Drain survey contractors need to see inside buried pipes too small for a person and often full of water. They need a tethered, tracked crawler that carries a tilting camera and lights, driven from a controller at the surface. A crew of two lowers it by hand, works several pipe sizes in a day and repairs it in the van. If it jams, they haul it out by its tether.

The tether and controller exist. The tether has 16 cores, ends in a plug for a 1/2-20 UNF bulkhead connector, and has a strength member with an 8 mm shackle pin.

The maker builds small underwater machines. It has milling, turning, printing and an electronics bench, with outside suppliers for castings, sheet metal, mouldings, grinding, heat treatment and finishes.

| Need | Target or limit |
|---|---|
| Pipes | round, 300 to 600 mm bore; also flat floors |
| Length with its leads, without tether plug | 300 mm at most |
| Mass | 10 kg at most |
| Speed | 8 m/min or more |
| Steady pull on the tether, level | 40 N or more |
| Extra load carried | 4.5 kg |
| Haul-out pull on the tether | 450 N |
| Camera view | 25° down to 80° up, or more |
| Main light | 500 lm or more, without time limit, also in air |
| Water and temperature | IP68 at 30 m; 0 to 50 °C |
| Supply | 24 V, 50 W |
| Worn track | changed on site with hand keys, no sealed room opened |
| Volume | 60 a year |
| Works cost | 7,000 euros at most |

# The design

**What the pipe asks of the tracks**

The bore range decides the layout. In a 300 mm pipe the wall under each track slopes steeply; at 600 mm it slopes little; on a floor not at all. Tracks fixed at one angle would be simplest. But set for 300 mm, about 25° of lean, they would stand some 13° off the wall at 600 mm. Across a 28 mm belt that lifts one edge by 6 mm, and the crawler runs on the other. Motorised lean would cure this with two more sealed drives, and the 16 cores are already spoken for. The crew knows the pipe size before it lowers the crawler, so lean and width are set by hand. This serves the cost limit too.

Each track is a self-contained module hung from a bar between two slotted crossbars. One M5 screw at each end of the bar is both pivot and clamp. At 25° the middle of the belt stands 62 mm from the centre plane, and 62/sin 25° = 147 mm, so both belt edges touch in a bore of about 296 mm. At 600 mm the lean is 7 to 8°. Upright, a heel on the module meets the rear crossbar, so it cannot fold inward.

With 4.5 kg aboard and ballast to 10 kg, 14.5 kg presses each leaning belt with 142/(2 cos 25°) = 78 N. This acts 31.5 mm beside the pivot, or 2.5 N m; if the belt rides on its inner edge it is 45.5 mm, or 3.6 N m. The ballast bar's weight, 18 mm outboard of the pivot, adds 0.2 N m. An M5 screw at 5 N m gives about 5 kN. At a friction of 0.15 and a radius of 5 mm, two ends hold 7.5 N m.

**Weight is grip**

A 40 N pull at a friction of 0.5 needs 80 N of weight, over 8 kg, and water lifts the crawler by about 1.65 kg, on my estimate of its volume. So I plan for 9.8 kg and put the metal low. Housing and plates come to roughly 170 cm³ a module, about 1.45 kg in brass. In aluminium the crawler would lose 2 kg and pull only 30 N under water at that friction. Brass also mills quickly. Pods, cheeks and head shell are 316 stainless, so the O-rings between them do not sit on a galvanic couple.

Without ballast the pieces come to 7.8 kg, whose grip ends at 38 N in air and 31 N under water. A brass bar of 1 kg is therefore bolted to the outside of each hanger bar. There it hangs low, clear of tracks and leads, and 12 mm off the wall of a 300 mm pipe.

**Fitting a drive inside a belt**

The belt's sprocket has 15 teeth at 10 mm, a pitch radius of 23.9 mm. At 65 rpm that is 9.75 m/min. The gearmotor is 22 mm across and 61 mm long without its shaft. Laid across, it would not fit a module 50 mm wide, so it lies lengthwise and turns the corner through a 2:1 bevel pair. Its 130 rpm becomes 65.

Rated torque at the sprocket is 0.8 N m, or 33.5 N a track. I allow 8 N a track for rollers and guides, an estimate to be tested, which leaves 51 N for the pair. The controller limits each motor at 0.8 A, about 1.4 N m or 59 N. The bevel teeth then carry 1,400/9.5 = 147 N, so both gears are hardened.

The sprocket is a cup that reaches over the housing's seal boss. The grooves that pull the belt therefore lie round the inboard shaft bearing instead of out beyond the seals. Two lip seals are pressed in from the wet side against a wall. At 30 m the water pushes a 14 mm seal on an 8 mm shaft with 31 N, and that wall takes it, not the bearing. A V-ring and grease keep silt off the lips. The shaft is hardened 420 with a ground land; the sprocket's seat is stepped down to 7 mm so that its cross hole passes clear of the lips.

Sliding runners under the ground run would be cheaper than rollers, but would rub under the full weight. Four pairs of acetal rollers in each track carry it instead. The polyethylene frame and strips guide the belt's teeth and keep the rollers on their pins, but bear no weight. Rollers stand 25 mm apart and lugs 20, so the two stay out of step.

The sealed room is closed by the outer plate. The inner plate seals nothing. With the module unhung and unplugged, two tension screws and six plate screws free it, the two axles come out, and the belt is off.

**Camera, lights and tilt**

The crawler drives along the pipe, so the head needs tilt and no pan. The lens sits about 8 mm above the axis of a 300 mm pipe. The head's farthest corner, a spotlight rim, swings 100 mm from the tilt axis and reaches 226 mm above the belts' lowest edges, with more than 50 mm to the crown.

The head weighs about 0.9 kg, centred some 30 mm from its axis, so it asks 0.27 N m; I allow 0.1 for the seals. A 16 mm gearmotor and a 30:1 worm give 0.5 N m at 25° a second. The worm holds the head without power, but a knock would then land on its teeth. The wheel is therefore clamped between two keyed plates as a clutch: 2 × 0.1 × 790 N × 6 mm = 0.95 N m, above the drive's limit of 0.7. Cradles in the block between the cheeks stop the head at 30° down and 90° up.

Each spotlight holds a 300 lm LED module on a flat shoulder in an aluminium barrel. The barrel's 4,780 mm² sheds 1.8 W at about 25 °C rise in still air, taking 15 W/m²K. In 50 °C air that makes 75 °C; whether the LED module bears this without a thermal cut-out is to be checked with its maker.

**Leads and haul-out**

The tether enters the right pod, where a board shares out its cores. A loom crosses to the left pod, which holds the tilt drive. Camera wires pass through a hollow trunnion, so they twist instead of sweeping. Two track leads loop round the front crossbar and are tied under the deck. The spotlight leads arch behind, and come down on a rail in the tow fin as the camera looks up.

The tow eye hangs 38 mm above the floor at 25° of lean. The tilt axis, with most of the body round it, lies 56 mm ahead of the sprockets, so the crawler should slide before it rears. At 450 N the fin tries to turn on the deck's rear edge: 450 × 39.5 mm puts about 0.9 kN on the front M4 screw, or 100 MPa.

**Making sixty a year**

Sixty sets do not repay dies or casting patterns for housings that need machined seal faces anyway, so metal pieces are milled or turned from stock and flat ones cut from sheet. The cost limit shapes them. One track housing serves both sides turned over, and so do the hanger bar and the belt, which then needs only one mould. Motors, gears, seals, connectors and camera are bought.

Modules are built first: seals, socket, shaft, motor, a shim chosen to leave at most 0.05 mm of end play, sprocket, outer plate, then belt and inner plate, and last the hanger bar with its ballast. The head goes between the cheeks with its trunnions already pressed in. Tilt drive, board and body loom follow, then the pods. The modules are hung last, so a crew can swap a whole one with two screws and a plug.

**Check against the brief**

- Pipes of 300 to 600 mm and flat floors: met, at 25° to about 7° of lean, and upright.
- Length: met. About 235 mm with the camera level; even a spotlight lead doubled straight back stays within 280.
- Mass: not shown yet, too close to the limit. My estimate is 9.8 kg, of which 2 kg are ballast; to be weighed.
- Speed: 9.75 m/min with 24 V at the motors. The tether's voltage drop, from its length and cores, must be worked out before this counts as met.
- Pull: at the limit under water, and to be tested. The drives give 51 N on my loss estimate. At a friction of 0.5 grip ends at 48 N in air, but under water at (9.8 − 1.65) × 9.81 × 0.5 = 40 N, with nothing to spare. Wet, silted pipe may not give that friction, and the mass limit leaves no room for more ballast. Weighing the crawler and measuring its pull under water are to confirm the grip; if it falls short, the belt needs another rubber or tread.
- Extra load: not met yet, and to be tested once it has a mount. The clamps hold it when it is centred over the deck, but the body covers the deck and there is no mount for it. A bolted mount must be added; its place, clear of head and leads, and the risk of tipping are to be worked out.
- Haul-out: met with both tracks caught and all clamp screws tight. The fin's front screw sees 100 MPa and, with the modules at their widest, a crossbar about 65 MPa at its screw hole (112 N × 58 mm). The eye pulls 45 mm below the crossbars, which adds about 30 MPa of upright bending; 316 yields at about 205. If one track alone is caught, both double, to about 190 MPa. That is too close: the crossbars must be worked out in full for it, and thickened if they fail. This case sets their thickness of 12 mm: at 8 mm the first bending alone would reach about 300 MPa.
- View: met, 30° down to 90° up.
- Light: to be tested. The two LED modules give 600 lm, but reflectors and windows take some of it; if that is over a sixth, brighter modules must go in; the temperature rise is to be measured too.
- IP68 at 30 m and 0 to 50 °C: to be tested.
- Supply: met, 33 W at rated load. With each track motor limited to 0.8 A, peaks stay at 2 × 0.8 × 24 + 9 = 47 W. A limit of 1.1 A would give 2 N m, but let them reach about 62 W.
- Track change: met, with ten screws and two hex keys; the drive room stays shut.
- Cost and volume: not costed; the sum per crawler and the shop hours for sixty a year are still to be worked out. Hand-set lean, shared pieces, one belt mould and bought drives serve both.

Some weak spots stay open. The belt is cured in its running shape, so its bends travel round with it; I expect the top run to lift by about 1 mm and the pull to pulse slightly. A mould for a round belt would avoid that, and is needed if the pulse takes the pull below 40 N. There is no brake and no distance encoder. The aluminium deck and head lid meet stainless steel and rely on their anodising; how to insulate these joints is to be settled. Upright modules must have their pivots at least 62 mm from the centre plane to clear leads and tow eye; the slots allow 55, so a stop must be added that acts only on upright modules, since leaning ones stand at 61 mm in a 300 mm pipe.

The model below does not yet have the load mount or the stop for upright modules, and this holds up its release. The ballast bars are drawn at full size, and are milled down if the first crawler weighs more than 10 kg.

design.py (build123d, millimetres) builds the pieces and their assembly, and ends with product, the parts list, where each made piece names the folder of its shop programs. Its other words: bodies: what moves as one, the first standing still; joins: how the copies of a body hold; joints: a tree, each at 0 in the pose drawn; stops: copies that meet at the end of a range; couples: gears, screws, belts and cables; rolls: how it runs on the floor; order: each copy with the way it comes from, and how far; show: about six seconds of the product at work; along: threaded on before the wire is fixed; yearly: how many are made in a year; spec: the ratings, loads, sizes and flows of such a product; drives: what moves each axis; tools: tool points with their payload; harnesses: wires and cables with their ends, holds and runs, cut to length. Part 1 of 3:

FILE: design.py
"""Tethered pipe inspection crawler: two brass track modules under a tilting camera with two spotlights."""
import functools
import math

from build123d import *

# X points forward, Y left, Z up.

X, Y, Z = Vector(1, 0, 0), Vector(0, 1, 0), Vector(0, 0, 1)
CUT = Mode.SUBTRACT
UP = (Align.CENTER, Align.CENTER, Align.MIN)
DOWN = (Align.CENTER, Align.CENTER, Align.MAX)

# ---- Standards
PITCH = {2: 0.4, 2.5: 0.45, 3: 0.5, 4: 0.7, 5: 0.8}
CLEAR = {2: 2.4, 2.5: 2.9, 3: 3.4, 4: 4.5, 5: 5.5}  # ISO 273 medium
CAP_HEAD = {2: 3.8, 2.5: 4.5, 3: 5.5, 4: 7, 5: 8.5}  # ISO 4762
COUNTERBORE = {2: 4.3, 2.5: 5, 4: 7.5}
SINK, SUNK = 2.24, 0.2  # ISO 10642 head, in diameters, and how far it lies under a covered face
LEAD_IN = 0.3
CORD, GROOVE_W, GROOVE_DEPTH = 1.5, 2.1, 1.15  # static O-rings, squeezed 23 %
GROOVE_OUT = 2  # from a sealed room's wall to the middle of its groove
PORT_D, PORT_PITCH, PORT_L = 8, 1, 7  # M8 x 1 ports of sockets and penetrators
PORT_CORD, PORT_GROOVE_DEPTH = 1, 0.77  # the O-ring under a flange or collar
TETHER_D, TETHER_PITCH = 12.7, 1.27  # 1/2-20 UNF bulkhead port
DOWEL_D, DOWEL_L, DOWEL_PRESS_D, DOWEL_SEAT, DOWEL_SLIP = 2.5, 8, 2.48, 4, (2.52, 4.5)
BUSH_OVERSIZE = 0.06  # of a pressed plastic bush

# ---- Track module: the origin is on the sprocket's axis, amid the belt; the gears lie on +Y, outboard,
# and the sprocket under the inboard edge, on which a leaning module stands
BELT_PITCH, SPROCKET_TEETH, BELT_TEETH, BELT_W = 10, 15, 38, 28
PITCH_R = BELT_PITCH * SPROCKET_TEETH / math.tau
BELT_IN_R, BELT_BACK_R, LUG_R = 22.7, 25.5, 30
TOOTH_R, TOOTH_CENTRE_R, TOOTH_W, TOOTH_CHAMFER = 2.75, 22, 12, 0.5  # the teeth drive and guide, between two smooth lanes
LUG_BASE, LUG_TIP = 5.5, 3
CARCASS_T, CARCASS_W = 0.3, 26  # the belt's cords, on its pitch line
WINDING_NOSE_W = (0.8, 1.4)  # a rib of the mould between each two teeth, over which the cords lie taut
CHANNEL_Y = TOOTH_W / 2 + 0.3
IDLER_Z, IDLER_D, IDLER_W = 12, 21.3, 28.4
IDLER_BORE, IDLER_GROOVE_D = 6.05, 13.5  # acetal on its ground axle, with 0.09 of play
LOWER_IDLER, UPPER_IDLER = (115.5, -IDLER_Z), (126, IDLER_Z)  # the pitch line round them is 380 long
RAMP = math.degrees(math.atan2(UPPER_IDLER[0] - LOWER_IDLER[0], 2 * IDLER_Z))
PLATE_R, PLATE_IN, PLATE_OUT, PLATE_CHAMFER = 22, 14.5, 25, 4
EAR_REAR, EAR_FRONT, EAR_SLOPE, EAR_BLEND = 0, 83, 50, 7
PLATE_SCREW_SEAT, PLATE_THREAD, COVER_SCREW_R = 5, 5.2, 17
PLATE_SCREWS = [(x, s * 13.5) for x in (27, 64, 101) for s in (1, -1)]
COVER_SCREWS = [(x, s * COVER_SCREW_R) for x in (17, 55, 93) for s in (1, -1)] + [(-COVER_SCREW_R, 0)]
COVER_DOWELS = [(0, COVER_SCREW_R), (0, -COVER_SCREW_R)]
HOUSING_R, HOUSING_FRONT, HOUSING_CORNER = 17, 104, 3
RIM_WALL, RIM_BOSS_R, RIM_BOSS_BLEND, RIM_BOSS_Y = 4, 2.2, 2.5, 7  # the sealing rim, with a boss for each screw and dowel
SLIDE_R, FRAME_PLAY, FRAME_FRONT, IDLER_GAP = 21.5, 0.1, 106.1, 0.5  # frame and strips guide the teeth's ends, and stand 1.2 clear of the lanes
STRIP_X, STRIP_L, STRIP_W, STRIP_RAMP, RAIL_W = 62, 84, 8, 1, 2.5
STRIP_T, STRIP_Y = SLIDE_R - HOUSING_R, -CHANNEL_Y - STRIP_W / 2
ROLLER_D, ROLLER_BORE, ROLLER_Y, ROLLER_W, ROLLER_PIN_L = 6, 2.6, 9, 5.3, 10  # road rollers carry both lanes of the ground run
ROLLER_PITCH, ROLLER_COUNT = 25, 4  # out of step with the lugs, so that one lug always stands under a pair
ROLLER_BAY, ROLLER_BAY_R, ROLLER_RELIEF_D = 12, 2.5, 7.6
ROLLERS = [(STRIP_X + (k - (ROLLER_COUNT - 1) / 2) * ROLLER_PITCH, (ROLLER_D - IDLER_D) / 2 - IDLER_Z) for k in range(ROLLER_COUNT)]
ROLLER_PIN_SEAT = ROLLER_Y + ROLLER_PIN_L - PLATE_IN
STRIP_HOLES, STRIP_HOLE_D, STRIP_SEAT_D, STRIP_GRIP = (-25, 25), 3.2, 5.5, 1.5  # wide, for the strip to grow in
NOSE_Y, WELL_R, WELL_TIP = 2, 24, 18  # the recess for the sprocket
BOSS_D, BOSS_Y = 22, -13.5
ROOM_R, ROOM_FRONT, ROOM_CORNER, ROOM_FLOOR = 12, 100.5, 9, 4
TROUGH, TROUGH_FLOOR, POCKET_CORNER = (28.5, 98.5, -9, 9), -0.5, 4
GEAR_ROOF, MOTOR_ROOF, MOTOR_ROOF_X = 18, 22.5, (19, 93.5)
SHAFT_D, BEARING_D, BEARING_W, BEARING_Y = 8, 16, 5, -6.5  # 688 bearings
RELIEF_D, RELIEF_DEPTH = 12.5, 0.4  # behind an inner ring
SEAL_D, SEAL_W, SEAL_WALL, SEAL_WALL_BORE = 14, 3, 0.8, 11  # the seals go in from the wet side, and the water presses them onto this wall
SEAL_BACK_Y = BEARING_Y - SEAL_WALL
SHAFT_SEAT, SHAFT_END, COLLAR_D, COLLAR_Y, END_PLAY = 8.005, -22, 10, 7, 0.05  # seats k5
SHIM_BORE, SHIM_T = 8.05, 0.1  # between the collar and the cover's bearing, chosen to leave END_PLAY at most, which keeps the bevel gears' backlash
SEAL_LAND_D, SEAL_LAND_Y = 7.98, -13  # 50 HRC, plunge ground; the bearing passes over it freely
SPROCKET_BORE, SPROCKET_SEAT_D = 7, 6.98  # with its cross hole, this seat passes clear inside the seals' lips
V_RING_D, V_RING_W, V_RING_ROOM_D = 30, 6, 34  # V-ring VA-22, as fitted
COVER_BEARING_Y = GEAR_ROOF - END_PLAY
SHIM_Y = COVER_BEARING_Y - SHIM_T
SPROCKET_D, SPROCKET_Y, SPROCKET_GROOVE_R = 45.3, (-14, 1.5), 3.15
SPROCKET_FLARE, SPROCKET_TIP_R = 20, 0.5  # open flanks and round tips let the belt's teeth run in under load
WEB_D, WEB_Y, HUB_D = 30, -16, 16
SPROCKET_RECESSES = [(WEB_D + 1, 0.5 - WEB_Y - PLATE_IN), (HUB_D + 2, 0.5 - SHAFT_END - PLATE_IN)]
CROSS_PIN_D, SPROCKET_PIN_Y, WHEEL_PIN_Y = 2.5, -19, 1.5
BEVEL_M, PINION_TEETH, WHEEL_TEETH, BEVEL_FACE = 0.8, 14, 28, 3.8
MOTOR_Y, MOTOR_X, MOTOR_D, MOTOR_L = 11, 31.5, 22, 61
MOTOR_SHAFT_D, MOTOR_SHAFT_L, MOTOR_PILOT_D, MOTOR_PCD = 5, 20, 10, 17
PINION_HUB_D, PINION_HUB_X, SHAFT_FLAT, MOTOR_SOCKET_Z = 7.98, (12.3, 25), 0.5, 6
PINION_BUSH_BORE, PINION_BUSH_L = 8.01, 8  # as fitted
MOUNT_T, MOUNT_L, MOUNT_W, MOUNT_EAR_H = 2.5, 18.5, 23.9, 12
MOUNT_CROWN_D = 13.4
MOUNT_SCREWS = [(25.2, 9.3), (25.2, -9.3)]
AXLE_D, AXLE_SEAT, AXLE_END, AXLE_FLOOR = 6, 5.96, 21.5, 21.7
TENSION_BACK, TENSION_ON, TENSION_Y, TENSION_SEAT = 4, 2, 18.2, 133
TRACK_SOCKET, SOCKET_Y, SOCKET_SCREW_Z, SOCKET_THREAD = (93, 0), -9, 8.5, 4.5  # the plug lies wholly under the side plate's face
SOCKET_SCREWS = [(TRACK_SOCKET[0], s * SOCKET_SCREW_Z) for s in (1, -1)]
PLUG_WELL, LEAD_SLOT = (78, 99.8, -12.5, 12.5, 6), (46, 90, -5.5, 5.5, 5.2)
TRACK_TEST_PORT, TEST_THREAD, TEST_WINDOW_D = (36, 0), 6, 11

# ---- Frame
LEAN, SPROCKET_X = 25, -53
BAR_H, HANGER_W, HANGER_Z, HANGER_CHAMFER = 11, 13, 40.5, 0.8  # upright, the lugs pass 5 under deck and crossbars
HANGER_Y = PLATE_OUT + HANGER_W / 2
PIVOT_Y, PIVOT_Z = 61, (HANGER_Y + BELT_W / 2) * math.sin(math.radians(LEAN)) + (HANGER_Z + LUG_R) * math.cos(math.radians(LEAN))
HANGER_SCREWS = [(31, HANGER_Z), (55, HANGER_Z)]
PIVOT_THREAD = 13
BALLAST_L, BALLAST_OUT, BALLAST_LOW, BALLAST_GAP = 88, 16, 48, 0.5
BALLAST_SCREWS, BALLAST_GRIP, BALLAST_THREAD = [(42, HANGER_Z), (66, HANGER_Z)], 8, 9  # even about the hanger bar's middle, so that one ballast bar serves both sides
CROSSBAR_L, CROSSBAR_T, SLIDE_IN, SLIDE_OUT, SLOT_W = 170, 12, 6, 16, 5.2  # thick enough for one track to take the whole haul-out pull
CROSSBAR_SCREW_Y, M4_SEAT, DECK_THREAD = 19, 4.5, 10
DECK_X, DECK_L, DECK_W = 1, 90, 71
DECK_WINDOW = (-20, -6, -17, 17, 5)  # lets silt fall through
TIE_X, TIE_PITCH, TIE_HOLE_D = 39, 8, 4  # the track leads are tied under the deck
DECK_SCREW_X, DECK_SCREW_SEAT, CHEEK_THREAD = 36, 6, 8.5
TOW_T, TOW_W, TOW_EYE_D, TOW_EYE, TOW_SCREW_X = 8, 20, 9, (-88, -39.5), (-39, -27)
TOW_FOOT, TOW_FOOT_H, TOW_THREAD, TOW_EYE_EASE = (-53, -22), 14, 8.5, 1
TOW_HORN, LEAD_RAIL, LEAD_RAIL_D, LEAD_RAIL_L, LEAD_RAIL_PLAY = (-87.5, -6.5), (-83, -11), 5, 64, 0.04

# ---- Body: the origin is on the tilt axis, amid the cheeks
TILT_X, TILT_Z, TILT_DOWN, TILT_UP = 3, PIVOT_Z + 42.5, 30, 90
CHEEK_IN, CHEEK_OUT, CHEEK_FRONT, CHEEK_CORNER = 27, 34, 47, 7
BODY_REAR, BODY_TOP = -70, 21
BODY_FOOT = PIVOT_Z + BAR_H / 2 - TILT_Z
POD_TAIL, POD_NOSE, POD_BOTTOM, POD_DEPTH = -73, 46.5, -36, 28
POD_SHRINK = (7, 33, 18, 31)  # tail, nose, bottom and top draw in so far at the crown
POD_TAIL_R, POD_NOSE_R, POD_CROWN_R = 20, 15, 2.5
POD_ROOM, POD_ROOM_R, POD_ROOM_DEPTH = (-61, 23, -24, 9), 6.5, 20
POD_SCREWS, POD_SCREW_GRIP, POD_COUNTERBORE = [(x, z) for x in (-47, 7) for z in (-29.7, 14.7)], 10, 6
POD_NOTCHES = [(x, z) for x, z in POD_SCREWS if z < 0]  # open, where a counterbore would leave a knife edge
RECESS_Z, RECESS_H, RECESS_DEPTH, RECESS_FLOOR = -6.5, 22, 13, 28
TEST_PLUG_Y = CHEEK_OUT + 7
REAR_PORT_Y, TETHER_Z, SPOT_SOCKET_Z = CHEEK_OUT + 10.5, -9, (-16, -1)
PASSAGE, PASSAGE_D, PASSAGE_EASE, PASSAGE_RING = (12.5, -20.5), 7, 0.5, 10
JUNCTION_R, JUNCTION_NOSE, JUNCTION_DIP = 8.5, 14, 20
JUNCTION_HEEL, JUNCTION_STEP, STOP_R = -6, -28, 26
JUNCTION_SCREWS, JUNCTION_THREAD, GLAND_Y = [(-1, -32.5), (17, -32.5)], 6, 19
BUSH_D, BUSH_FLANGE_D, BUSH_FLANGE_T = 16, 19, 1
JOURNAL_D, JOURNAL_END, SPIGOT_D, SPIGOT_L, TRUNNION_COLLAR_D, WIRE_BORE = 10, CHEEK_OUT + 0.2, 8, 7.5, 14, 5
SPIGOT_SEAT_D = 8.04  # ground to h6 and pressed into the head's H7 bore with anti-seize paste: it carries the tilt torque, and keeps its O-ring squeezed
CHEEK_Y = (CHEEK_IN + CHEEK_OUT) / 2
JOURNAL_GLAND = 1.3  # the turning O-rings are squeezed 13 %
BUSH_GROOVE, JOURNAL_GROOVE = [(d - 2 * depth, (CHEEK_Y - 1, CHEEK_Y + 1)) for d, depth in ((BUSH_D, GROOVE_DEPTH), (JOURNAL_D, JOURNAL_GLAND))]
WORM_M, WORM_TEETH, WORM_PITCH_D, WORM_Y, WORM_WHEEL_W, WORM_BACKLASH = 0.5, 30, 7, CHEEK_OUT + 9, 5, 0.03
WORM_Z = -(WORM_M * WORM_TEETH + WORM_PITCH_D) / 2
WORM_LEAD, WORM_FLANK = math.pi * WORM_M, math.tan(math.radians(20))
WORM_SCREW_X, CLUTCH_D, WORM_WHEEL_BORE, POT_SHAFT_D, POT_FLAT = -7.5, 5, 5.03, 8, 3.5
DISC_D, DISC_BORE, DISC_T, DISC_CONE, THIN_NUT_T = 15, 5.2, 0.7, 0.14, 2.5  # the disc spring, pressed from a cone of 0.55 to 790 N
CLUTCH_PLATE_D, CLUTCH_PLATE_T, CLUTCH_FLATS, CLUTCH_PLAY = 15.2, 1.5, 3.8, 0.15  # a keyed plate on either face of the worm wheel
CLUTCH_RECESS_D, CLUTCH_RECESS, CLUTCH_WELL_D, CLUTCH_WELL = 9, 0.3, 14, 1.5  # in the wheel's faces, and in the pod over the nuts
TILT_MOTOR_X, TILT_MOTOR_D, TILT_MOTOR_L, TILT_PILOT_D, TILT_PCD = -14, 16, 38, 6, 12
BRACKET_T, BRACKET_BASE_T, BRACKET_Z, BRACKET_POST_X, BRACKET_POST_W = 3, 4.2, (-23.5, -2), (7, 10), 9
BRACKET_TOP, BRACKET_DOWELS = WORM_Y + 5.5, [(-7, -16.4), (5.5, -16.4)]
WORM_BUSH_D, WORM_BUSH_L, WORM_BUSH_FLANGE_D, WORM_BUSH_FLANGE = TILT_PILOT_D + 0.02, 1.9, 7.5, 0.75
WORM_BUSH_BORE = 3.06  # 3.04 once pressed in, on a shaft of 2.99
BRACKET_SCREWS, POT_SCREW, BLIND_THREAD = [(-7, -20.5), (3, -20.5)], (-11.5, 3), 4.5
POT_D, POT_T, POT_EAR_T = 16, 4, 2.2
BOARD_AT, BOARD_L, BOARD_H, BOARD_T, BOARD_CORNER, BOARD_LIFT = (-32, -7.5), 52, 30, 1.6, 3, 3
BOARD_HOLES, BOARD_HOLE_D = [(-22.5, 11.5), (-22.5, -11.5), (22.5, 11.5), (22.5, -11.5)], 2.7
TETHER_HEADER, LOOM_HEADER, HEAD_HEADER, TRACK_HEADERS = (7, 0.5), (2, -10.5), (8.4, 8.5), [(21.5, -3.7), (21.5, 3.7)]
TETHER_NETS = ["+24V", "TILT+", "GND", "TILT-", "LAMP+", "SPOT+", "LAMP-", "SPOT-", "LEFT-", "RIGHT+", "LEFT+", "RIGHT-", "FOCUS", "ANGLE", "VIDEO", "VIDEO_RETURN"]
LOOM_NETS = ["POT+", "WIPER", "TILT+", "GND", "TILT-", "", "SPOT+", "SPOT+", "SPOT-", "SPOT-"]
HEAD_NETS = ["+12V", "GND", "LAMP+", "LAMP-", "FOCUS", "VIDEO_RETURN", "VIDEO"]

# ---- Camera head: the origin is on the tilt axis
HEAD_W, HEAD_BOTTOM, HEAD_CHINE, HEAD_TOP, HEAD_CORNER = 42, -5, 8, 50, 12
HEAD_Y = HEAD_W / 2
BELLY_R = (HEAD_Y ** 2 + (HEAD_CHINE - HEAD_BOTTOM) ** 2) / (2 * (HEAD_CHINE - HEAD_BOTTOM))
FACE_X, FACE_CHAMFER, SHELL_REAR, LID_REAR = 54, 0.8, -9, -24
HEAD_ROOM_W, HEAD_WALL, HEAD_ROOM_R, HEAD_ROOM_FRONT = 27, 4.1, 6.5, 44
LUG_FRONT, LUG_BOTTOM, SPIGOT_RECESS_D = 13, -6.5, 10.5
LENS_Z, LAMP_GRID = 24, (19, 34)
LAMPS = [(sy * LAMP_GRID[0] / 2, LENS_Z + sz * LAMP_GRID[1] / 2) for sz in (1, -1) for sy in (1, -1)]
LAMP_GLASS_D, LAMP_GLASS_T, LAMP_SEAT_D, LAMP_SEAT = 12.5, 2, 12.7, 2.5
REFLECTOR_D, REFLECTOR_L, LED_HOLE_D = 11, 5.5, 6
RETAINER_D, RETAINER_PITCH, RETAINER_T, RETAINER_BORE, RETAINER_THREAD = 18, 0.75, 3.5, 13, 5
RETAINER_KEY, RETAINER_KEY_DEPTH = 1.5, 0.8  # slots for a ring key
LENS_GLASS_D, GLASS_T, LENS_RING, APERTURE_D = 17, 3, 12, 9.8
LENS_SEAT = RETAINER_T + GLASS_T
HEAD_COVER, HEAD_COVER_T, HEAD_COVER_R = (-8, 46.5, 9, 39), 2, 3
HEAD_COVER_SCREWS = [(x, LENS_Z + 11.3) for x in (4, 36)] + [(x, LENS_Z - 11.3) for x in (22, 36)]  # the lower two clear the cheeks at 60 degrees of tilt
HATCH, HATCH_R, COVER_THREAD = (3, 33, 18.5, 29.5), 4, 4.8
LID_SCREWS, LID_GRIP, LID_THREAD = [(y, LENS_Z + z) for y in (18.6, -18.6) for z in (11, -11)], 5, 6
LID_POCKET, LID_NOTCH_W, LID_EAR_T, LID_CHAMFER = 4, 6, 6, 2
STANDOFF_L, STANDOFF_Z, STANDOFF_STUD = 25, 16, 6
CARRIER_W, CARRIER_H, CARRIER_T, CARRIER_WINDOW, CAMERA_HOLES = 25, 40, 2, (14, 10), 18
CAMERA_SCREWS = [(x * CAMERA_HOLES / 2, y * CAMERA_HOLES / 2) for x in (1, -1) for y in (1, -1)]
CARRIER_X = SHELL_REAR - LID_POCKET + STANDOFF_L
LAMP_BOARD_X = CARRIER_X + CARRIER_T + STANDOFF_L
LAMP_BOARD_W, LAMP_BOARD_H, LAMP_BOARD_R, LAMP_BOARD_BORE, LAMP_PADS = 26, 42.6, 6, 15, (-4.6, -17)

# ---- Spotlight: along its own Z from the barrel's rear shoulder
SPOT_Y, SPOT_Z, BARREL_D, BARREL_L = 16, 59.7, 21, 72.5
TAIL_D, BEZEL_THREAD_D, FINE_PITCH, BEZEL_THREAD_Z, BARREL_NOSE_D = 14, 24, 1, (65, 70.5), 22.5
BARREL_BORE, BARREL_FLOOR, REBATE_D = 17, 60, 20.8  # the LED module's heat goes into this floor
SLACK_BORE, SLACK_FLOOR = 9, 6  # room for its driver and the slack of its wires
EMITTER_D, EMITTER_T, DRIVER_D, DRIVER_L, EMITTER_THREAD = 16, 2, 8.8, 10, 4.8
EMITTER_SCREWS = [(0, s * 6.4) for s in (1, -1)]
BEZEL_D, BEZEL_L, BEZEL_LIP, BEZEL_BORE, BEZEL_ROUND, SPOT_GLASS_D = 27, 14, 1.6, 18.5, 2.5, 22
GASKET_BORE, GASKET_T, GASKET_SQUEEZED = 16, 0.5, 0.4
BEZEL_Z = BARREL_L + GLASS_T + GASKET_SQUEEZED + BEZEL_LIP - BEZEL_L
TAIL_RELIEF, TAIL_RELIEF_D, BEZEL_RELIEF, BEZEL_RELIEF_D = 1.5, 12.5, (7.5, 10), 24.2
SPOT_REFLECTOR_L, SPOT_CONE_L, SPOT_NECK_D, SPOT_NECK_L = BARREL_L - BARREL_FLOOR - EMITTER_T - 0.2, 8.5, 8.6, 2.4
GLAND_L, TRACK_LEAD_D = 14, 5
SPOT_LEAD_D = 3  # thin enough to flex with the tilt
BOOT_L = 10
BOOT_D = 12.5  # passes the 12.9 core of the ear's M14 x 1
SOCKET_FLANGE, SOCKET_NOSE, SOCKET_SPIGOT, PLUG_L, ELBOW_H, ELBOW_L = 2.5, 5.5, 3, 22, 10.5, 15
LATCH_Z, LATCH_DEPTH = (4, 5.5), 0.4  # of the track plug


# ---------------------------------------------------------------- Helpers
def polar(r, angle, about=(0, 0)):
    return (about[0] + r * math.cos(math.radians(angle)), about[1] + r * math.sin(math.radians(angle)))


def side(y):
    """The side view at y; it extrudes toward -Y."""
    return Plane.XZ.offset(-y)


def front(x):
    """The front view at x; it extrudes toward +X."""
    return Plane.YZ.offset(x)


def on_y(y, points):
    return [(x, y, z) for x, z in points]


def on_x(x, points):
    return [(x, y, z) for y, z in points]


def aim(at, way):
    """A place whose Z points that way."""
    return Plane(at, x_dir=Y if abs(Vector(way).X) > 0.5 else X, z_dir=way).location


def facing(points, way):
    return Locations(*[aim(p, way) for p in points])


def blind(d, depth, lead_in=0):
    Cylinder(d / 2, depth, align=DOWN, mode=CUT)
    if lead_in:
        Cone(d / 2, d / 2 + lead_in, lead_in, align=DOWN, mode=CUT)


def tapped(d, depth):
    """A blind thread, drilled two pitches deeper."""
    blind(d, depth)
    blind(d - PITCH[d], depth + 2 * PITCH[d])


def panel(x0, x1, y0, y1, r):
    with BuildSketch() as s:
        with Locations(((x0 + x1) / 2, (y0 + y1) / 2)):
            RectangleRounded(x1 - x0, y1 - y0, r) if r else Rectangle(x1 - x0, y1 - y0)
    return s.sketch


def groove_round(room):
    """The O-ring groove that runs round a sealed room."""
    with BuildSketch() as s:
        add(Face(room.wire().offset_2d(GROOVE_OUT + GROOVE_W / 2)))
        add(Face(room.wire().offset_2d(GROOVE_OUT - GROOVE_W / 2)), mode=CUT)
    return s.sketch


def ring_groove(bore):
    with BuildSketch() as s:
        Circle((bore + CORD + GROOVE_W) / 2)
        Circle((bore + CORD - GROOVE_W) / 2, mode=CUT)
    return s.sketch


def section(*points):
    """Half the section of a round piece, from (diameter, z) corners."""
    with BuildSketch(Plane.XZ) as s:
        with BuildLine():
            Polyline(*[(d / 2, z) for d, z in points], close=True)
        make_face()
    return s.sketch


def land(d, z0, z1, start=0, end=0):
    """The corners of one diameter from z0 to z1, with a chamfer at either end (negative in a bore)."""
    way = math.copysign(1, z1 - z0)
    first = [(d - 2 * start, z0), (d, z0 + way * abs(start))] if start else [(d, z0)]
    return first + ([(d, z1 - way * abs(end)), (d - 2 * end, z1)] if end else [(d, z1)])


def mirrored(part):
    with BuildPart() as p:
        mirror(part, about=Plane.XZ)
    return p.part


# ---------------------------------------------------------------- Track module
WHEELS = [((0, 0), 0, 90, 270), (LOWER_IDLER, IDLER_Z, 270, 360 - RAMP), (UPPER_IDLER, IDLER_Z, 360 - RAMP, 450)]


def belt_line(r):
    """The outline round sprocket and idlers that has radius r at the sprocket."""
    with BuildSketch() as s:
        with BuildLine():
            for (centre, less, a, b), (onward, onward_less, _, _) in zip(WHEELS, WHEELS[1:] + WHEELS[:1]):
                ThreePointArc(*[polar(r - less, angle, centre) for angle in (a, (a + b) / 2, b)])
                Line(polar(r - less, b, centre), polar(r - onward_less, b, onward))
        make_face()
    return s.sketch


def belt_station(run, r):
    """The place so far along the pitch line, at radius r, with its Y pointing outward."""
    for (centre, less, a, b), (onward, onward_less, _, _) in zip(WHEELS, WHEELS[1:] + WHEELS[:1]):
        arc, straight = math.radians(b - a) * (PITCH_R - less), math.dist(polar(r - less, b, centre), polar(r - onward_less, b, onward))
        if run <= arc + straight:
            angle = a + (b - a) * min(run / arc, 1)
            return Location(polar(max(run - arc, 0), b + 90, polar(r - less, angle, centre)), angle - 90)
        run -= arc + straight


def make_belt_carcass():
    with BuildPart() as p:
        with BuildSketch(side(CARCASS_W / 2)):
            add(belt_line(PITCH_R + CARCASS_T / 2))
            add(belt_line(PITCH_R - CARCASS_T / 2), mode=CUT)
        extrude(amount=CARCASS_W)
    return p.part


def wedge(tip, base, high):
    """A lug or rib: its tip on the origin, its base so far along Y."""
    with BuildSketch() as s:
        Polygon(*[(-tip / 2, 0), (tip / 2, 0), (base / 2, high), (-base / 2, high)][::1 if high > 0 else -1], align=None)
    return s.sketch


def belt_tooth():
    root = BELT_IN_R - TOOTH_CENTRE_R + 0.2
    with BuildPart() as p:
        with BuildSketch():
            with Locations((0, TOOTH_R / 2)):
                SlotCenterToCenter(TOOTH_R, 2 * TOOTH_R, rotation=90)
        extrude(amount=TOOTH_W / 2, both=True)
        chamfer(p.faces().filter_by(Axis.Z).edges(), TOOTH_CHAMFER)
        split(bisect_by=side(root))
    return p.part


@functools.cache
def make_track_belt():
    """Alike on both edges, so that it serves either module either way round."""
    places = lambda r, first=0, every=1: [belt_station((k + first) * BELT_PITCH, r) for k in range(0, BELT_TEETH, every)]
    with BuildSketch() as inside:
        add(belt_line(BELT_IN_R))
        with Locations(*places(PITCH_R, 0.5)):
            add(wedge(*WINDING_NOSE_W, BELT_IN_R - PITCH_R - 0.2))
        add(belt_line(PITCH_R - CARCASS_T / 2), mode=Mode.INTERSECT)
    with BuildPart() as p:
        with BuildSketch(side(BELT_W / 2)):
            add(belt_line(BELT_BACK_R))
            with Locations(*places(LUG_R, 1, 2)):
                add(wedge(LUG_TIP, LUG_BASE, BELT_BACK_R - LUG_R - 0.5))
            add(inside.sketch, mode=CUT)
        extrude(amount=BELT_W)
        with Locations(*[side(0).location * at for at in places(TOOTH_CENTRE_R)]):
            add(belt_tooth())
        add(make_belt_carcass(), mode=CUT)
    return p.part


def bullet(r, end, corner):
    """Round about the sprocket's axis, square in front."""
    with BuildSketch() as s:
        Circle(r)
        add(panel(0, end, -r, r, 0))
        fillet(s.vertices().group_by(Axis.X)[-1], corner)
    return s.sketch


def track_room():
    return bullet(ROOM_R, ROOM_FRONT, ROOM_CORNER)


def housing_rim(grow=0):
    """The wall round the drive room, with a boss for each of the cover's screws and dowels."""
    with BuildSketch() as s:
        wall = RIM_WALL + grow
        add(bullet(ROOM_R + wall, ROOM_FRONT + wall, ROOM_CORNER + wall))
        with Locations(*[Location((x, z), -90 * z / COVER_SCREW_R) for x, z in COVER_SCREWS + COVER_DOWELS]):
            Circle(RIM_BOSS_R + grow)
        bosses = s.edges().filter_by(GeomType.CIRCLE).filter_by(lambda e: abs(e.radius - RIM_BOSS_R - grow) < 0.01)
        fillet([v for v in s.vertices() if sum(v.distance_to(e) < 0.01 for e in bosses) == 1], RIM_BOSS_BLEND - grow)
    return s.sketch


STRIP_SCREWS = {s: [(STRIP_X + x, STRIP_Y, s * HOUSING_R) for x in STRIP_HOLES] for s in (1, -1)}


def roller_reliefs():
    with BuildSketch() as s:
        with Locations(*[(x, way * z) for x, z in ROLLERS for way in (1, -1)]):
            Circle(ROLLER_RELIEF_D / 2)
    return s.sketch


def make_track_housing():
    """The sealed core of a module. Turned over, it serves the other side."""
    with BuildPart() as p:
        with BuildSketch(side(CHANNEL_Y)):
            add(bullet(HOUSING_R, HOUSING_FRONT, HOUSING_CORNER))
        extrude(amount=CHANNEL_Y + PLATE_IN)
        with BuildSketch(side(RIM_BOSS_Y)):  # the bosses stop short of the belt's teeth
            add(housing_rim())
            add(bullet(HOUSING_R, HOUSING_FRONT, HOUSING_CORNER), mode=Mode.INTERSECT)
        extrude(amount=RIM_BOSS_Y - CHANNEL_Y)
        with BuildSketch(side(PLATE_IN)):
            add(housing_rim())
        extrude(amount=PLATE_IN - RIM_BOSS_Y)
        with BuildSketch(side(NOSE_Y)):
            Circle(WELL_R)
            add(panel(-WELL_R, WELL_TIP, -WELL_R, WELL_R, 0))
        extrude(amount=NOSE_Y + PLATE_IN, mode=CUT)
        with BuildSketch(side(NOSE_Y)):
            Circle(BOSS_D / 2)
        extrude(amount=NOSE_Y - BOSS_Y)
        with BuildSketch(side(PLATE_IN)):
            add(track_room())
        extrude(amount=PLATE_IN - ROOM_FLOOR, mode=CUT)
        with BuildSketch(side(ROOM_FLOOR)):
            add(panel(*TROUGH, POCKET_CORNER))
        extrude(amount=ROOM_FLOOR - TROUGH_FLOOR, mode=CUT)
        with BuildSketch(side(PLATE_IN)):
            add(groove_round(track_room()))
        extrude(amount=GROOVE_DEPTH, mode=CUT)
        with BuildSketch(side(SOCKET_Y)):
            add(panel(*PLUG_WELL))
        extrude(amount=SOCKET_Y + PLATE_IN, mode=CUT)
        with BuildSketch(side(-CHANNEL_Y - RAIL_W)):
            add(roller_reliefs())
        extrude(amount=PLATE_IN, mode=CUT)
        with facing([(0, ROOM_FLOOR, 0)], Y):
            blind(BEARING_D, ROOM_FLOOR - BEARING_Y, LEAD_IN)
            blind(SEAL_WALL_BORE, ROOM_FLOOR - BOSS_Y)
        with facing([(0, BOSS_Y, 0)], -Y):
            blind(SEAL_D, SEAL_BACK_Y - BOSS_Y, LEAD_IN)
        with facing(on_y(PLATE_IN, COVER_SCREWS) + on_y(ROOM_FLOOR, MOUNT_SCREWS), Y):
            tapped(2.5, PLATE_THREAD)
        with facing(on_y(-PLATE_IN, PLATE_SCREWS), -Y):
            tapped(2.5, PLATE_THREAD)
        for s, screws in STRIP_SCREWS.items():
            with facing(screws, Z * s):
                tapped(2.5, PLATE_THREAD)
        with facing(on_y(PLATE_IN, COVER_DOWELS), Y):
            blind(DOWEL_PRESS_D, DOWEL_SEAT)
        with facing(on_y(SOCKET_Y, [TRACK_SOCKET]), -Y):
            blind(PORT_D, TROUGH_FLOOR - SOCKET_Y)
        with facing(on_y(SOCKET_Y, SOCKET_SCREWS), -Y):
            tapped(2.5, SOCKET_THREAD)
        with facing(on_y(-PLATE_IN, [TRACK_TEST_PORT]), -Y):
            blind(5, TEST_THREAD)
            blind(5 - PITCH[5], TROUGH_FLOOR + PLATE_IN)
    return p.part


def frame_outline():
    with BuildSketch() as s:
        add(bullet(SLIDE_R, FRAME_FRONT, HOUSING_CORNER))
        with Locations(*[(LOWER_IDLER[0], way * IDLER_Z) for way in (1, -1)]):
            Circle(IDLER_D / 2 + IDLER_GAP, mode=CUT)
    return s.sketch


def roller_bays():
    """The foremost pair runs out at the frame's nose."""
    with BuildSketch() as s:
        with Locations(*[(x, way * SLIDE_R) for x in [x for x, _ in ROLLERS] + [FRAME_FRONT] for way in (1, -1)]):
            RectangleRounded(ROLLER_BAY, 2 * (SLIDE_R - IDLER_Z), ROLLER_BAY_R)
    return s.sketch


def make_slide_frame():
    """Lies round the housing's rim, under the gear cover, and guides the outboard ends of the belt's teeth. It bears neither weight nor tension."""
    with BuildPart() as p:
        with BuildSketch(side(PLATE_IN - FRAME_PLAY)):
            add(frame_outline())
            add(housing_rim(FRAME_PLAY), mode=CUT)
        extrude(amount=PLATE_IN - FRAME_PLAY - CHANNEL_Y)
        with BuildSketch(side(PLATE_IN)):
            add(roller_bays())
        extrude(amount=PLATE_IN - CHANNEL_Y - RAIL_W, mode=CUT)
    return p.part


def strip_outline():
    with BuildSketch() as s:
        Rectangle(STRIP_L, STRIP_W)
        chamfer(s.vertices().group_by(Axis.Y)[-1], STRIP_RAMP)
        with Locations(*[(x - STRIP_X, -STRIP_W / 2 - RAIL_W) for x, _ in ROLLERS]):
            RectangleRounded(ROLLER_BAY, 2 * STRIP_W, ROLLER_BAY_R, mode=CUT)
    return s.sketch


def make_slide_strip():
    """Guides the teeth's inboard ends, and keeps the rollers on their pins."""
    with BuildPart() as p:
        extrude(strip_outline(), amount=STRIP_T)
        with Locations(*[(x, 0, STRIP_T) for x in STRIP_HOLES]):
            CounterBoreHole(STRIP_HOLE_D / 2, STRIP_SEAT_D / 2, STRIP_T - STRIP_GRIP)
    return p.part


def make_road_roller():
    with BuildPart() as p:
        revolve(section(*land(ROLLER_D, 0, ROLLER_W, LEAD_IN, LEAD_IN), *land(ROLLER_BORE, ROLLER_W, 0)), Axis.Z)
    return p.part


def axle_seats():
    """A hole for the lower axle and a slot for the upper one."""
    with BuildSketch() as s:
        with Locations(LOWER_IDLER):
            Circle(AXLE_D / 2)
        with Locations((UPPER_IDLER[0] + (TENSION_ON - TENSION_BACK) / 2, IDLER_Z)):
            SlotCenterToCenter(TENSION_ON + TENSION_BACK, AXLE_D)
    return s.sketch


def tension_hole(y):
    with facing([(TENSION_SEAT, y, IDLER_Z)], X):
        blind(CLEAR[2.5], TENSION_SEAT - UPPER_IDLER[0])
        Cylinder(COUNTERBORE[2.5] / 2, PLATE_R, align=UP, mode=CUT)


EAR_TOP = HANGER_Z + BAR_H / 2
HEEL_X, HEEL_Z = DECK_X - DECK_L / 2 - SPROCKET_X, HANGER_Z - BAR_H / 2


def gear_cover_outline():
    """With its ear drawn on past the top, so that the chamfer runs out there."""
    top = EAR_TOP + 2 * PLATE_CHAMFER
    feet = [(EAR_REAR, PLATE_R), (EAR_FRONT, PLATE_R)]
    with BuildSketch() as s:
        add(belt_line(PLATE_R))
        Polygon((EAR_REAR, 0), (EAR_FRONT, 0), feet[1], (EAR_FRONT - (top - PLATE_R) / math.tan(math.radians(EAR_SLOPE)), top), (EAR_REAR, top), align=None)
        fillet([s.vertices().sort_by_distance((*foot, 0))[0] for foot in feet], EAR_BLEND)
    return s.sketch


@functools.cache
def make_left_gear_cover():
    """The outer plate, whose ear hangs the module from its bar. The ear's heel meets the rear crossbar when the module is upright."""
    thick = PLATE_OUT - PLATE_IN
    with BuildPart() as p:
        with BuildSketch(side(PLATE_OUT)):
            add(gear_cover_outline())
        extrude(amount=thick)
        chamfer(p.faces().sort_by(Axis.Y)[-1].edges(), PLATE_CHAMFER)
        split(bisect_by=Plane.XY.offset(EAR_TOP), keep=Keep.BOTTOM)
        with BuildSketch(side(PLATE_OUT)):
            add(panel(-PLATE_R, HEEL_X + EAR_BLEND, HEEL_Z, EAR_TOP + PLATE_R, EAR_BLEND))
        extrude(amount=thick, mode=CUT)
        with BuildSketch(side(GEAR_ROOF)):
            add(track_room())
        extrude(amount=thick, mode=CUT)
        with BuildSketch(side(MOTOR_ROOF)):
            add(panel(*MOTOR_ROOF_X, -ROOM_R, ROOM_R, POCKET_CORNER))
        extrude(amount=thick, mode=CUT)
        with BuildSketch(side(AXLE_FLOOR)):
            add(axle_seats())
        extrude(amount=thick, mode=CUT)
        with facing([(0, GEAR_ROOF, 0)], -Y):
            blind(BEARING_D, BEARING_W, LEAD_IN)
            blind(RELIEF_D, BEARING_W + RELIEF_DEPTH)
        with facing(on_y(PLATE_IN, COVER_DOWELS), -Y):
            blind(*DOWEL_SLIP, LEAD_IN)
        with facing(on_y(PLATE_IN, ROLLERS), -Y):
            blind(DOWEL_PRESS_D, ROLLER_PIN_SEAT)
        with facing(on_y(PLATE_OUT, COVER_SCREWS), Y):
            CounterBoreHole(CLEAR[2.5] / 2, COUNTERBORE[2.5] / 2, PLATE_SCREW_SEAT)
        with facing(on_y(PLATE_OUT, HANGER_SCREWS), Y):
            Hole(4 / 2)
        tension_hole(TENSION_Y)
    return p.part


def make_right_gear_cover():
    return mirrored(make_left_gear_cover())


def plug_window():
    """Room for the track plug and two fingertips, and a slot in which its lead turns out."""
    with BuildSketch() as s:
        add(panel(*PLUG_WELL))
        add(panel(*LEAD_SLOT))
        fillet([v for v in s.vertices() if abs(v.X - PLUG_WELL[0]) < 0.01 and abs(abs(v.Y) - LEAD_SLOT[3]) < 0.01], 0.8)
    return s.sketch


@functools.cache
def make_left_side_plate():
    """The inner plate, which comes off to change the belt."""
    with BuildPart() as p:
        with BuildSketch(side(-PLATE_IN)):
            add(belt_line(PLATE_R))
            add(plug_window(), mode=CUT)
        extrude(amount=PLATE_OUT - PLATE_IN)
        chamfer(p.faces().sort_by(Axis.Y)[0].outer_wire().edges(), PLATE_CHAMFER)
        chamfer(p.faces().sort_by(Axis.Y)[0].inner_wires()[0].edges(), PASSAGE_EASE)
        with BuildSketch(side(-PLATE_IN)):
            add(axle_seats())
        extrude(amount=AXLE_FLOOR - PLATE_IN, mode=CUT)
        with facing([(0, -PLATE_IN, 0)], Y):
            for recess in SPROCKET_RECESSES:
                blind(*recess)
        with facing(on_y(-PLATE_IN, ROLLERS), Y):
            blind(DOWEL_PRESS_D, ROLLER_PIN_SEAT)
        with facing(on_y(-PLATE_OUT, PLATE_SCREWS), -Y):
            CounterBoreHole(CLEAR[2.5] / 2, COUNTERBORE[2.5] / 2, PLATE_SCREW_SEAT)
        with facing(on_y(-PLATE_OUT, [TRACK_TEST_PORT]), -Y):
            Hole(TEST_WINDOW_D / 2)
        tension_hole(-TENSION_Y)
    return p.part


def make_right_side_plate():
    return mirrored(make_left_side_plate())


V_RING_FACE = NOSE_Y - V_RING_W


def sprocket_teeth():
    heels = [polar(SPROCKET_GROOVE_R, way * (90 + SPROCKET_FLARE)) for way in (1, -1)]
    with BuildSketch() as groove:
        with BuildLine():
            ThreePointArc(heels[0], (-SPROCKET_GROOVE_R, 0), heels[1])
            Polyline(heels[1], polar(TOOTH_R, -SPROCKET_FLARE, heels[1]), polar(TOOTH_R, SPROCKET_FLARE, heels[0]), heels[0])
        make_face()
    with BuildSketch() as s:
        Circle(SPROCKET_D / 2)
        with PolarLocations(TOOTH_CENTRE_R, SPROCKET_TEETH, -90):
            add(groove.sketch, mode=CUT)
        fillet([v for v in s.vertices() if math.hypot(v.X, v.Y) > TOOTH_CENTRE_R], SPROCKET_TIP_R)
    return s.sketch


def make_sprocket():
    """A cup that reaches over the housing's seal boss. It is packed with grease, and a V-ring in its mouth keeps silt out. Its Z is the module's Y."""
    rim0, rim1 = SPROCKET_Y
    with BuildPart() as p:
        revolve(section(*land(HUB_D, SHAFT_END, WEB_Y, LEAD_IN), *land(WEB_D, WEB_Y, rim0, LEAD_IN), *land(SPROCKET_D, rim0, rim1, LEAD_IN, LEAD_IN),
                        *land(V_RING_ROOM_D, rim1, V_RING_FACE, -LEAD_IN), *land(BOSS_D + 1, V_RING_FACE, rim0, -LEAD_IN), *land(SPROCKET_BORE, rim0, SHAFT_END)), Axis.Z)
        with BuildSketch(Plane.XY.offset(-CHANNEL_Y)):  # the plain band beyond the grooves carries the inboard lane
            Circle(BELT_BACK_R)
            add(sprocket_teeth(), mode=CUT)
        extrude(amount=rim1 + CHANNEL_Y, mode=CUT)
        with facing([(0, 0, SPROCKET_PIN_Y)], X):
            Hole(CROSS_PIN_D / 2, HUB_D)
    return p.part


def make_output_shaft():
    with BuildPart() as p:
        revolve(section(*land(SPROCKET_SEAT_D, SHAFT_END, SPROCKET_Y[0], 0.5), *land(SEAL_LAND_D, SEAL_LAND_Y, BEARING_Y),  # a cone leads the lips onto the land
                        *land(SHAFT_SEAT, BEARING_Y, COLLAR_Y), *land(COLLAR_D, COLLAR_Y, SHIM_Y),
                        *land(SHAFT_SEAT, SHIM_Y, COVER_BEARING_Y + BEARING_W, 0, LEAD_IN), (0, COVER_BEARING_Y + BEARING_W), (0, SHAFT_END)), Axis.Z)
        with facing([(0, 0, SPROCKET_PIN_Y), (0, 0, WHEEL_PIN_Y)], X):
            Hole(CROSS_PIN_D / 2, SHAFT_D)
    return p.part


def mount_outline():
    foot = ROOM_FLOOR - MOTOR_Y
    with BuildSketch() as s:
        Circle(MOUNT_CROWN_D / 2)
        add(panel(foot, foot + MOUNT_EAR_H, -MOUNT_W / 2, MOUNT_W / 2, 0.5))
        fillet([v for v in s.vertices() if abs(v.X - foot - MOUNT_EAR_H) < 0.01 and abs(v.Y) < MOUNT_CROWN_D / 2], 4.2)
    return s.sketch


MOTOR_HOLES = [(0, z * MOTOR_PCD / 2) for z in (1, -1)]


def make_motor_mount():
    """One bore centres the gearhead and seats the pinion's bush. Its origin is in the middle of the gearhead's face."""
    with BuildPart() as p:
        with BuildSketch(front(-MOUNT_L)):
            add(mount_outline())
        extrude(amount=MOUNT_L)
        with facing([(-MOUNT_L, 0, 0)], -X):
            blind(MOTOR_PILOT_D, MOUNT_L, LEAD_IN)
        with facing(on_x(-MOUNT_L, MOTOR_HOLES), -X):
            CounterBoreHole(CLEAR[2] / 2, COUNTERBORE[2] / 2, MOUNT_L - MOUNT_T)
        with facing([(x - MOTOR_X, 0, z) for x, z in MOUNT_SCREWS], Y):
            Hole(CLEAR[2.5] / 2)
    return p.part


def make_idler():
    """It runs on the belt's lanes, and its groove guides the teeth."""
    half = IDLER_W / 2
    with BuildPart() as p:
        revolve(section(*land(IDLER_D, -half, -CHANNEL_Y, 0.5), *land(IDLER_GROOVE_D, -CHANNEL_Y, CHANNEL_Y), *land(IDLER_D, CHANNEL_Y, half, 0, 0.5),
                        *land(IDLER_BORE, half, -half, -LEAD_IN, -LEAD_IN)), Axis.Z)
    return p.part


def make_idler_axle():
    with BuildPart() as p:
        Cylinder(AXLE_SEAT / 2, 2 * AXLE_END)
        chamfer(p.edges().filter_by(GeomType.CIRCLE), LEAD_IN)
    return p.part


def make_tension_axle():
    """Two screws through the plates' noses draw it forward against the belt."""
    with BuildPart() as p:
        add(make_idler_axle())
        with facing([(0, 0, TENSION_Y), (0, 0, -TENSION_Y)], X):
            Hole(2.5 / 2)
    return p.part


# ---------------------------------------------------------------- Frame
HANGER_X = DECK_X - SPROCKET_X


def make_hanger_bar():
    with BuildPart() as p:
        with BuildSketch(front(-DECK_L / 2)) as s:
            Rectangle(HANGER_W, BAR_H)
            chamfer(s.vertices(), HANGER_CHAMFER)
        extrude(amount=DECK_L)
        for way in (X, -X):
            with facing([way * DECK_L / 2], way):
                tapped(5, PIVOT_THREAD)
        with facing([(x - HANGER_X, -HANGER_W / 2, 0) for x, _ in BALLAST_SCREWS], -Y):
            tapped(4, BALLAST_THREAD)
        with facing([(x - HANGER_X, -HANGER_W / 2, 0) for x, _ in HANGER_SCREWS], -Y):
            CounterBoreHole(CLEAR[4] / 2, COUNTERBORE[4] / 2, M4_SEAT)
    return p.part


def make_ballast_bar():
    """Lies outboard of the hanger bar and under it; its origin is the hanger bar's. It covers three of the gear cover's screws, and comes off before them."""
    out = HANGER_W / 2 + BALLAST_OUT
    with BuildPart() as p:
        with BuildSketch(front(-BALLAST_L / 2)) as s:
            add(panel(-out, HANGER_W / 2 - BALLAST_GAP, -BALLAST_LOW, BAR_H / 2, 0))
            add(panel(-HANGER_W / 2, HANGER_W, -BAR_H / 2 - BALLAST_GAP, BAR_H, 0), mode=CUT)
            chamfer(s.vertices().group_by(Axis.X)[0], HANGER_CHAMFER)
        extrude(amount=BALLAST_L)
        with facing([(x - HANGER_X, -out, 0) for x, _ in BALLAST_SCREWS], -Y):
            CounterBoreHole(CLEAR[4] / 2, COUNTERBORE[4] / 2, BALLAST_OUT - BALLAST_GRIP)
    return p.part


def make_crossbar():
    """Its slots set the width between the modules."""
    with BuildPart() as p:
        with BuildSketch(front(0)):
            SlotOverall(CROSSBAR_L, BAR_H)
            with GridLocations(2 * PIVOT_Y + SLIDE_OUT - SLIDE_IN, 0, 2, 1):
                SlotCenterToCenter(SLIDE_OUT + SLIDE_IN, SLOT_W, mode=CUT)
        extrude(amount=CROSSBAR_T)
        with facing([(CROSSBAR_T, y * CROSSBAR_SCREW_Y, 0) for y in (1, -1)], X):
            CounterBoreHole(CLEAR[4] / 2, COUNTERBORE[4] / 2, M4_SEAT)
    return p.part


DECK_SCREWS = [(x * DECK_SCREW_X, y * CHEEK_Y, -BAR_H / 2) for x in (1, -1) for y in (1, -1)]
TOW_SCREWS = [(x, 0, BAR_H / 2) for x in TOW_SCREW_X]
TIE_HOLES = [(TIE_X, y * TIE_PITCH, -BAR_H / 2) for y in (-1, 0, 1)]


def make_deck():
    with BuildPart() as p:
        with BuildSketch():
            Rectangle(DECK_L, DECK_W)
            add(panel(*DECK_WINDOW), mode=CUT)
        extrude(amount=BAR_H / 2, both=True)
        with facing(DECK_SCREWS, -Z):
            CounterBoreHole(CLEAR[4] / 2, COUNTERBORE[4] / 2, DECK_SCREW_SEAT)
        with facing(TOW_SCREWS, Z):
            CounterBoreHole(CLEAR[4] / 2, COUNTERBORE[4] / 2, DECK_SCREW_SEAT)
        with facing(TIE_HOLES, -Z):
            Hole(TIE_HOLE_D / 2)
        for way in (X, -X):
            with facing([way * DECK_L / 2 + Y * y * CROSSBAR_SCREW_Y for y in (1, -1)], way):
                tapped(4, DECK_THREAD)
    return p.part

def make_tow_eye():
    """A fin under the deck. It takes the pull of the tether's strength member 38 above the floor, so that the crawler slides before it rears."""
    (heel, toe), r = TOW_FOOT, TOW_W / 2
    tangent = lambda x, y, way: polar(r, math.degrees(math.atan2(y - TOW_EYE[1], x - TOW_EYE[0]) + way * math.acos(r / math.dist((x, y), TOW_EYE))), TOW_EYE)
    corners = [tangent(toe, -TOW_FOOT_H, -1), (toe, -TOW_FOOT_H), (toe, 0), (heel, 0), TOW_HORN, tangent(*TOW_HORN, 1)]
    with BuildPart() as p:
        with BuildSketch() as s:
            with BuildLine():
                Polyline(*corners)
                ThreePointArc(corners[-1], polar(r, 210, TOW_EYE), corners[0])
            make_face()
            fillet([s.vertices().sort_by_distance((*at, 0))[0] for at in (corners[1], TOW_HORN)], TOW_T / 2)
        extrude(amount=TOW_T)
        with Locations((*LEAD_RAIL, TOW_T)):
            Hole(LEAD_RAIL_D / 2)
        for z, way in ((TOW_T, Z), (0, -Z)):
            with facing([(*TOW_EYE, z)], way):
                blind(TOW_EYE_D, TOW_T / 2, TOW_EYE_EASE)
        with facing([(x, 0, TOW_T / 2) for x in TOW_SCREW_X], Y):
            tapped(4, TOW_THREAD)
    return p.part


def make_lead_rail():
    """As the camera looks up, the spotlights' leads come down on it, and stay 6 clear of the lugs of upright modules and above the tow line."""
    with BuildPart() as p:
        Cylinder((LEAD_RAIL_D - LEAD_RAIL_PLAY) / 2, LEAD_RAIL_L)
        chamfer(p.edges().filter_by(GeomType.CIRCLE), TOW_EYE_EASE)
    return p.part


# ---------------------------------------------------------------- Body
CHEEK_FOOT_X = [DECK_X - TILT_X + x * DECK_SCREW_X for x in (1, -1)]
BOARD_SCREWS = [(BOARD_AT[0] + x, BOARD_AT[1] + z) for x, z in BOARD_HOLES]


@functools.cache
def cheek():
    """What both cheeks share, drawn for the left. Each is also the lid of its pod."""
    thick = CHEEK_OUT - CHEEK_IN
    with BuildPart() as p:
        with BuildSketch(side(CHEEK_OUT)) as s:
            add(panel(POD_TAIL, CHEEK_FRONT, BODY_FOOT, BODY_TOP, 0))
            fillet(s.vertices().group_by(Axis.X)[-1].sort_by(Axis.Y)[-1], CHEEK_CORNER)
            fillet(s.vertices().group_by(Axis.X)[0], POD_TAIL_R)
        extrude(amount=thick)
        split(bisect_by=front(BODY_REAR))
        with facing([(0, CHEEK_IN, 0)], -Y):
            blind(BUSH_D, thick, 0.5)
        for y, way in ((CHEEK_OUT, Y), (CHEEK_IN, -Y)):
            with facing(on_y(y, [PASSAGE]), way):
                blind(PASSAGE_D, thick / 2, PASSAGE_EASE)
        with facing(on_y(CHEEK_OUT, POD_SCREWS), Y):
            Hole(3 / 2)
        with facing(on_y(CHEEK_OUT, JUNCTION_SCREWS), Y):
            CounterSinkHole(CLEAR[3] / 2, 3 * SINK / 2 + SUNK, counter_sink_angle=90)
        with facing([(x, CHEEK_Y, BODY_FOOT) for x in CHEEK_FOOT_X], -Z):
            tapped(4, CHEEK_THREAD)
    return p.part


def make_left_cheek():
    with BuildPart() as p:
        add(cheek())
        with facing(on_y(CHEEK_OUT, BRACKET_SCREWS + [POT_SCREW]), Y):
            tapped(2.5, BLIND_THREAD)
        with facing(on_y(CHEEK_OUT, BRACKET_DOWELS), Y):
            blind(DOWEL_PRESS_D, DOWEL_SEAT)
    return p.part


def make_right_cheek():
    with BuildPart() as p:
        mirror(cheek(), about=Plane.XZ)
        with facing(on_y(-CHEEK_OUT, BOARD_SCREWS), -Y):
            tapped(2.5, BLIND_THREAD)
    return p.part


@functools.cache
def pod_skin():
    """The left pod's outside: side views that draw in along quarter ellipses toward the crown."""
    with BuildPart() as p:
        for angle in range(0, 91, 10):
            fall, rise = polar(1, angle)
            tail, nose, bottom, top = [(1 - fall) * size for size in POD_SHRINK]
            with BuildSketch(side(CHEEK_OUT + POD_DEPTH * rise)) as s:
                add(panel(POD_TAIL + tail, POD_NOSE - nose, POD_BOTTOM + bottom, BODY_TOP - top, 0))
                fillet(s.vertices().group_by(Axis.X)[0], POD_CROWN_R + (POD_TAIL_R - POD_CROWN_R) * fall)
                fillet(s.vertices().group_by(Axis.X)[-1], POD_CROWN_R + (POD_NOSE_R - POD_CROWN_R) * fall)
        loft()
        split(bisect_by=front(BODY_REAR))
    return p.part


@functools.cache
def pod():
    with BuildPart() as p:
        add(pod_skin())
        with BuildSketch(side(CHEEK_OUT + POD_ROOM_DEPTH)):
            add(panel(*POD_ROOM, POD_ROOM_R))
        extrude(amount=POD_ROOM_DEPTH, mode=CUT)
        with BuildSketch(side(CHEEK_OUT + GROOVE_DEPTH)):
            add(groove_round(panel(*POD_ROOM, POD_ROOM_R)))
        extrude(amount=GROOVE_DEPTH, mode=CUT)
        with BuildSketch(front(RECESS_FLOOR)):
            with Locations((CHEEK_OUT, RECESS_Z)):
                SlotOverall(2 * RECESS_DEPTH, RECESS_H)
        extrude(amount=POD_NOSE, mode=CUT)
        with facing([(RECESS_FLOOR, TEST_PLUG_Y, RECESS_Z)], X):
            blind(5, RECESS_FLOOR - POD_ROOM[1])
        with facing(on_y(CHEEK_OUT + POD_DEPTH, POD_SCREWS), Y):
            CounterBoreHole(CLEAR[3] / 2, POD_COUNTERBORE / 2, POD_DEPTH - POD_SCREW_GRIP)
        with BuildSketch(side(CHEEK_OUT + POD_DEPTH)):
            for x, z in POD_NOTCHES:
                add(panel(x - POD_COUNTERBORE / 2, x + POD_COUNTERBORE / 2, POD_BOTTOM, z, 0))
        extrude(amount=POD_DEPTH - POD_SCREW_GRIP, mode=CUT)
    return p.part


REAR_WALL = POD_ROOM[0] - BODY_REAR


def make_left_pod():
    """Houses the tilt drive."""
    with BuildPart() as p:
        add(pod())
        with facing([(BODY_REAR, REAR_PORT_Y, z) for z in SPOT_SOCKET_Z], -X):
            blind(PORT_D, REAR_WALL + 2)
        with facing([(0, CHEEK_OUT + POD_ROOM_DEPTH, 0)], -Y):
            blind(CLUTCH_WELL_D, CLUTCH_WELL)
    return p.part


def make_right_pod():
    """Houses the distribution board."""
    with BuildPart() as p:
        mirror(pod(), about=Plane.XZ)
        with facing([(BODY_REAR, -REAR_PORT_Y, TETHER_Z)], -X):
            blind(TETHER_D, REAR_WALL + 2)
    return p.part


GLAND_WAY = X.rotate(Axis.Y, JUNCTION_DIP)
GLANDS = [Vector(PASSAGE[0], y * GLAND_Y, PASSAGE[1]) + GLAND_WAY * JUNCTION_NOSE for y in (-1, 1)]


def belly_room(high):
    """A cradle in which the head's belly stops, so far up from its lowest line."""
    with BuildSketch() as s:
        with Locations((0, HEAD_BOTTOM + STOP_R)):
            Circle(STOP_R)
        add(panel(-HEAD_W, HEAD_W, HEAD_BOTTOM - 1, HEAD_BOTTOM + high, 0), mode=Mode.INTERSECT)
    return s.sketch
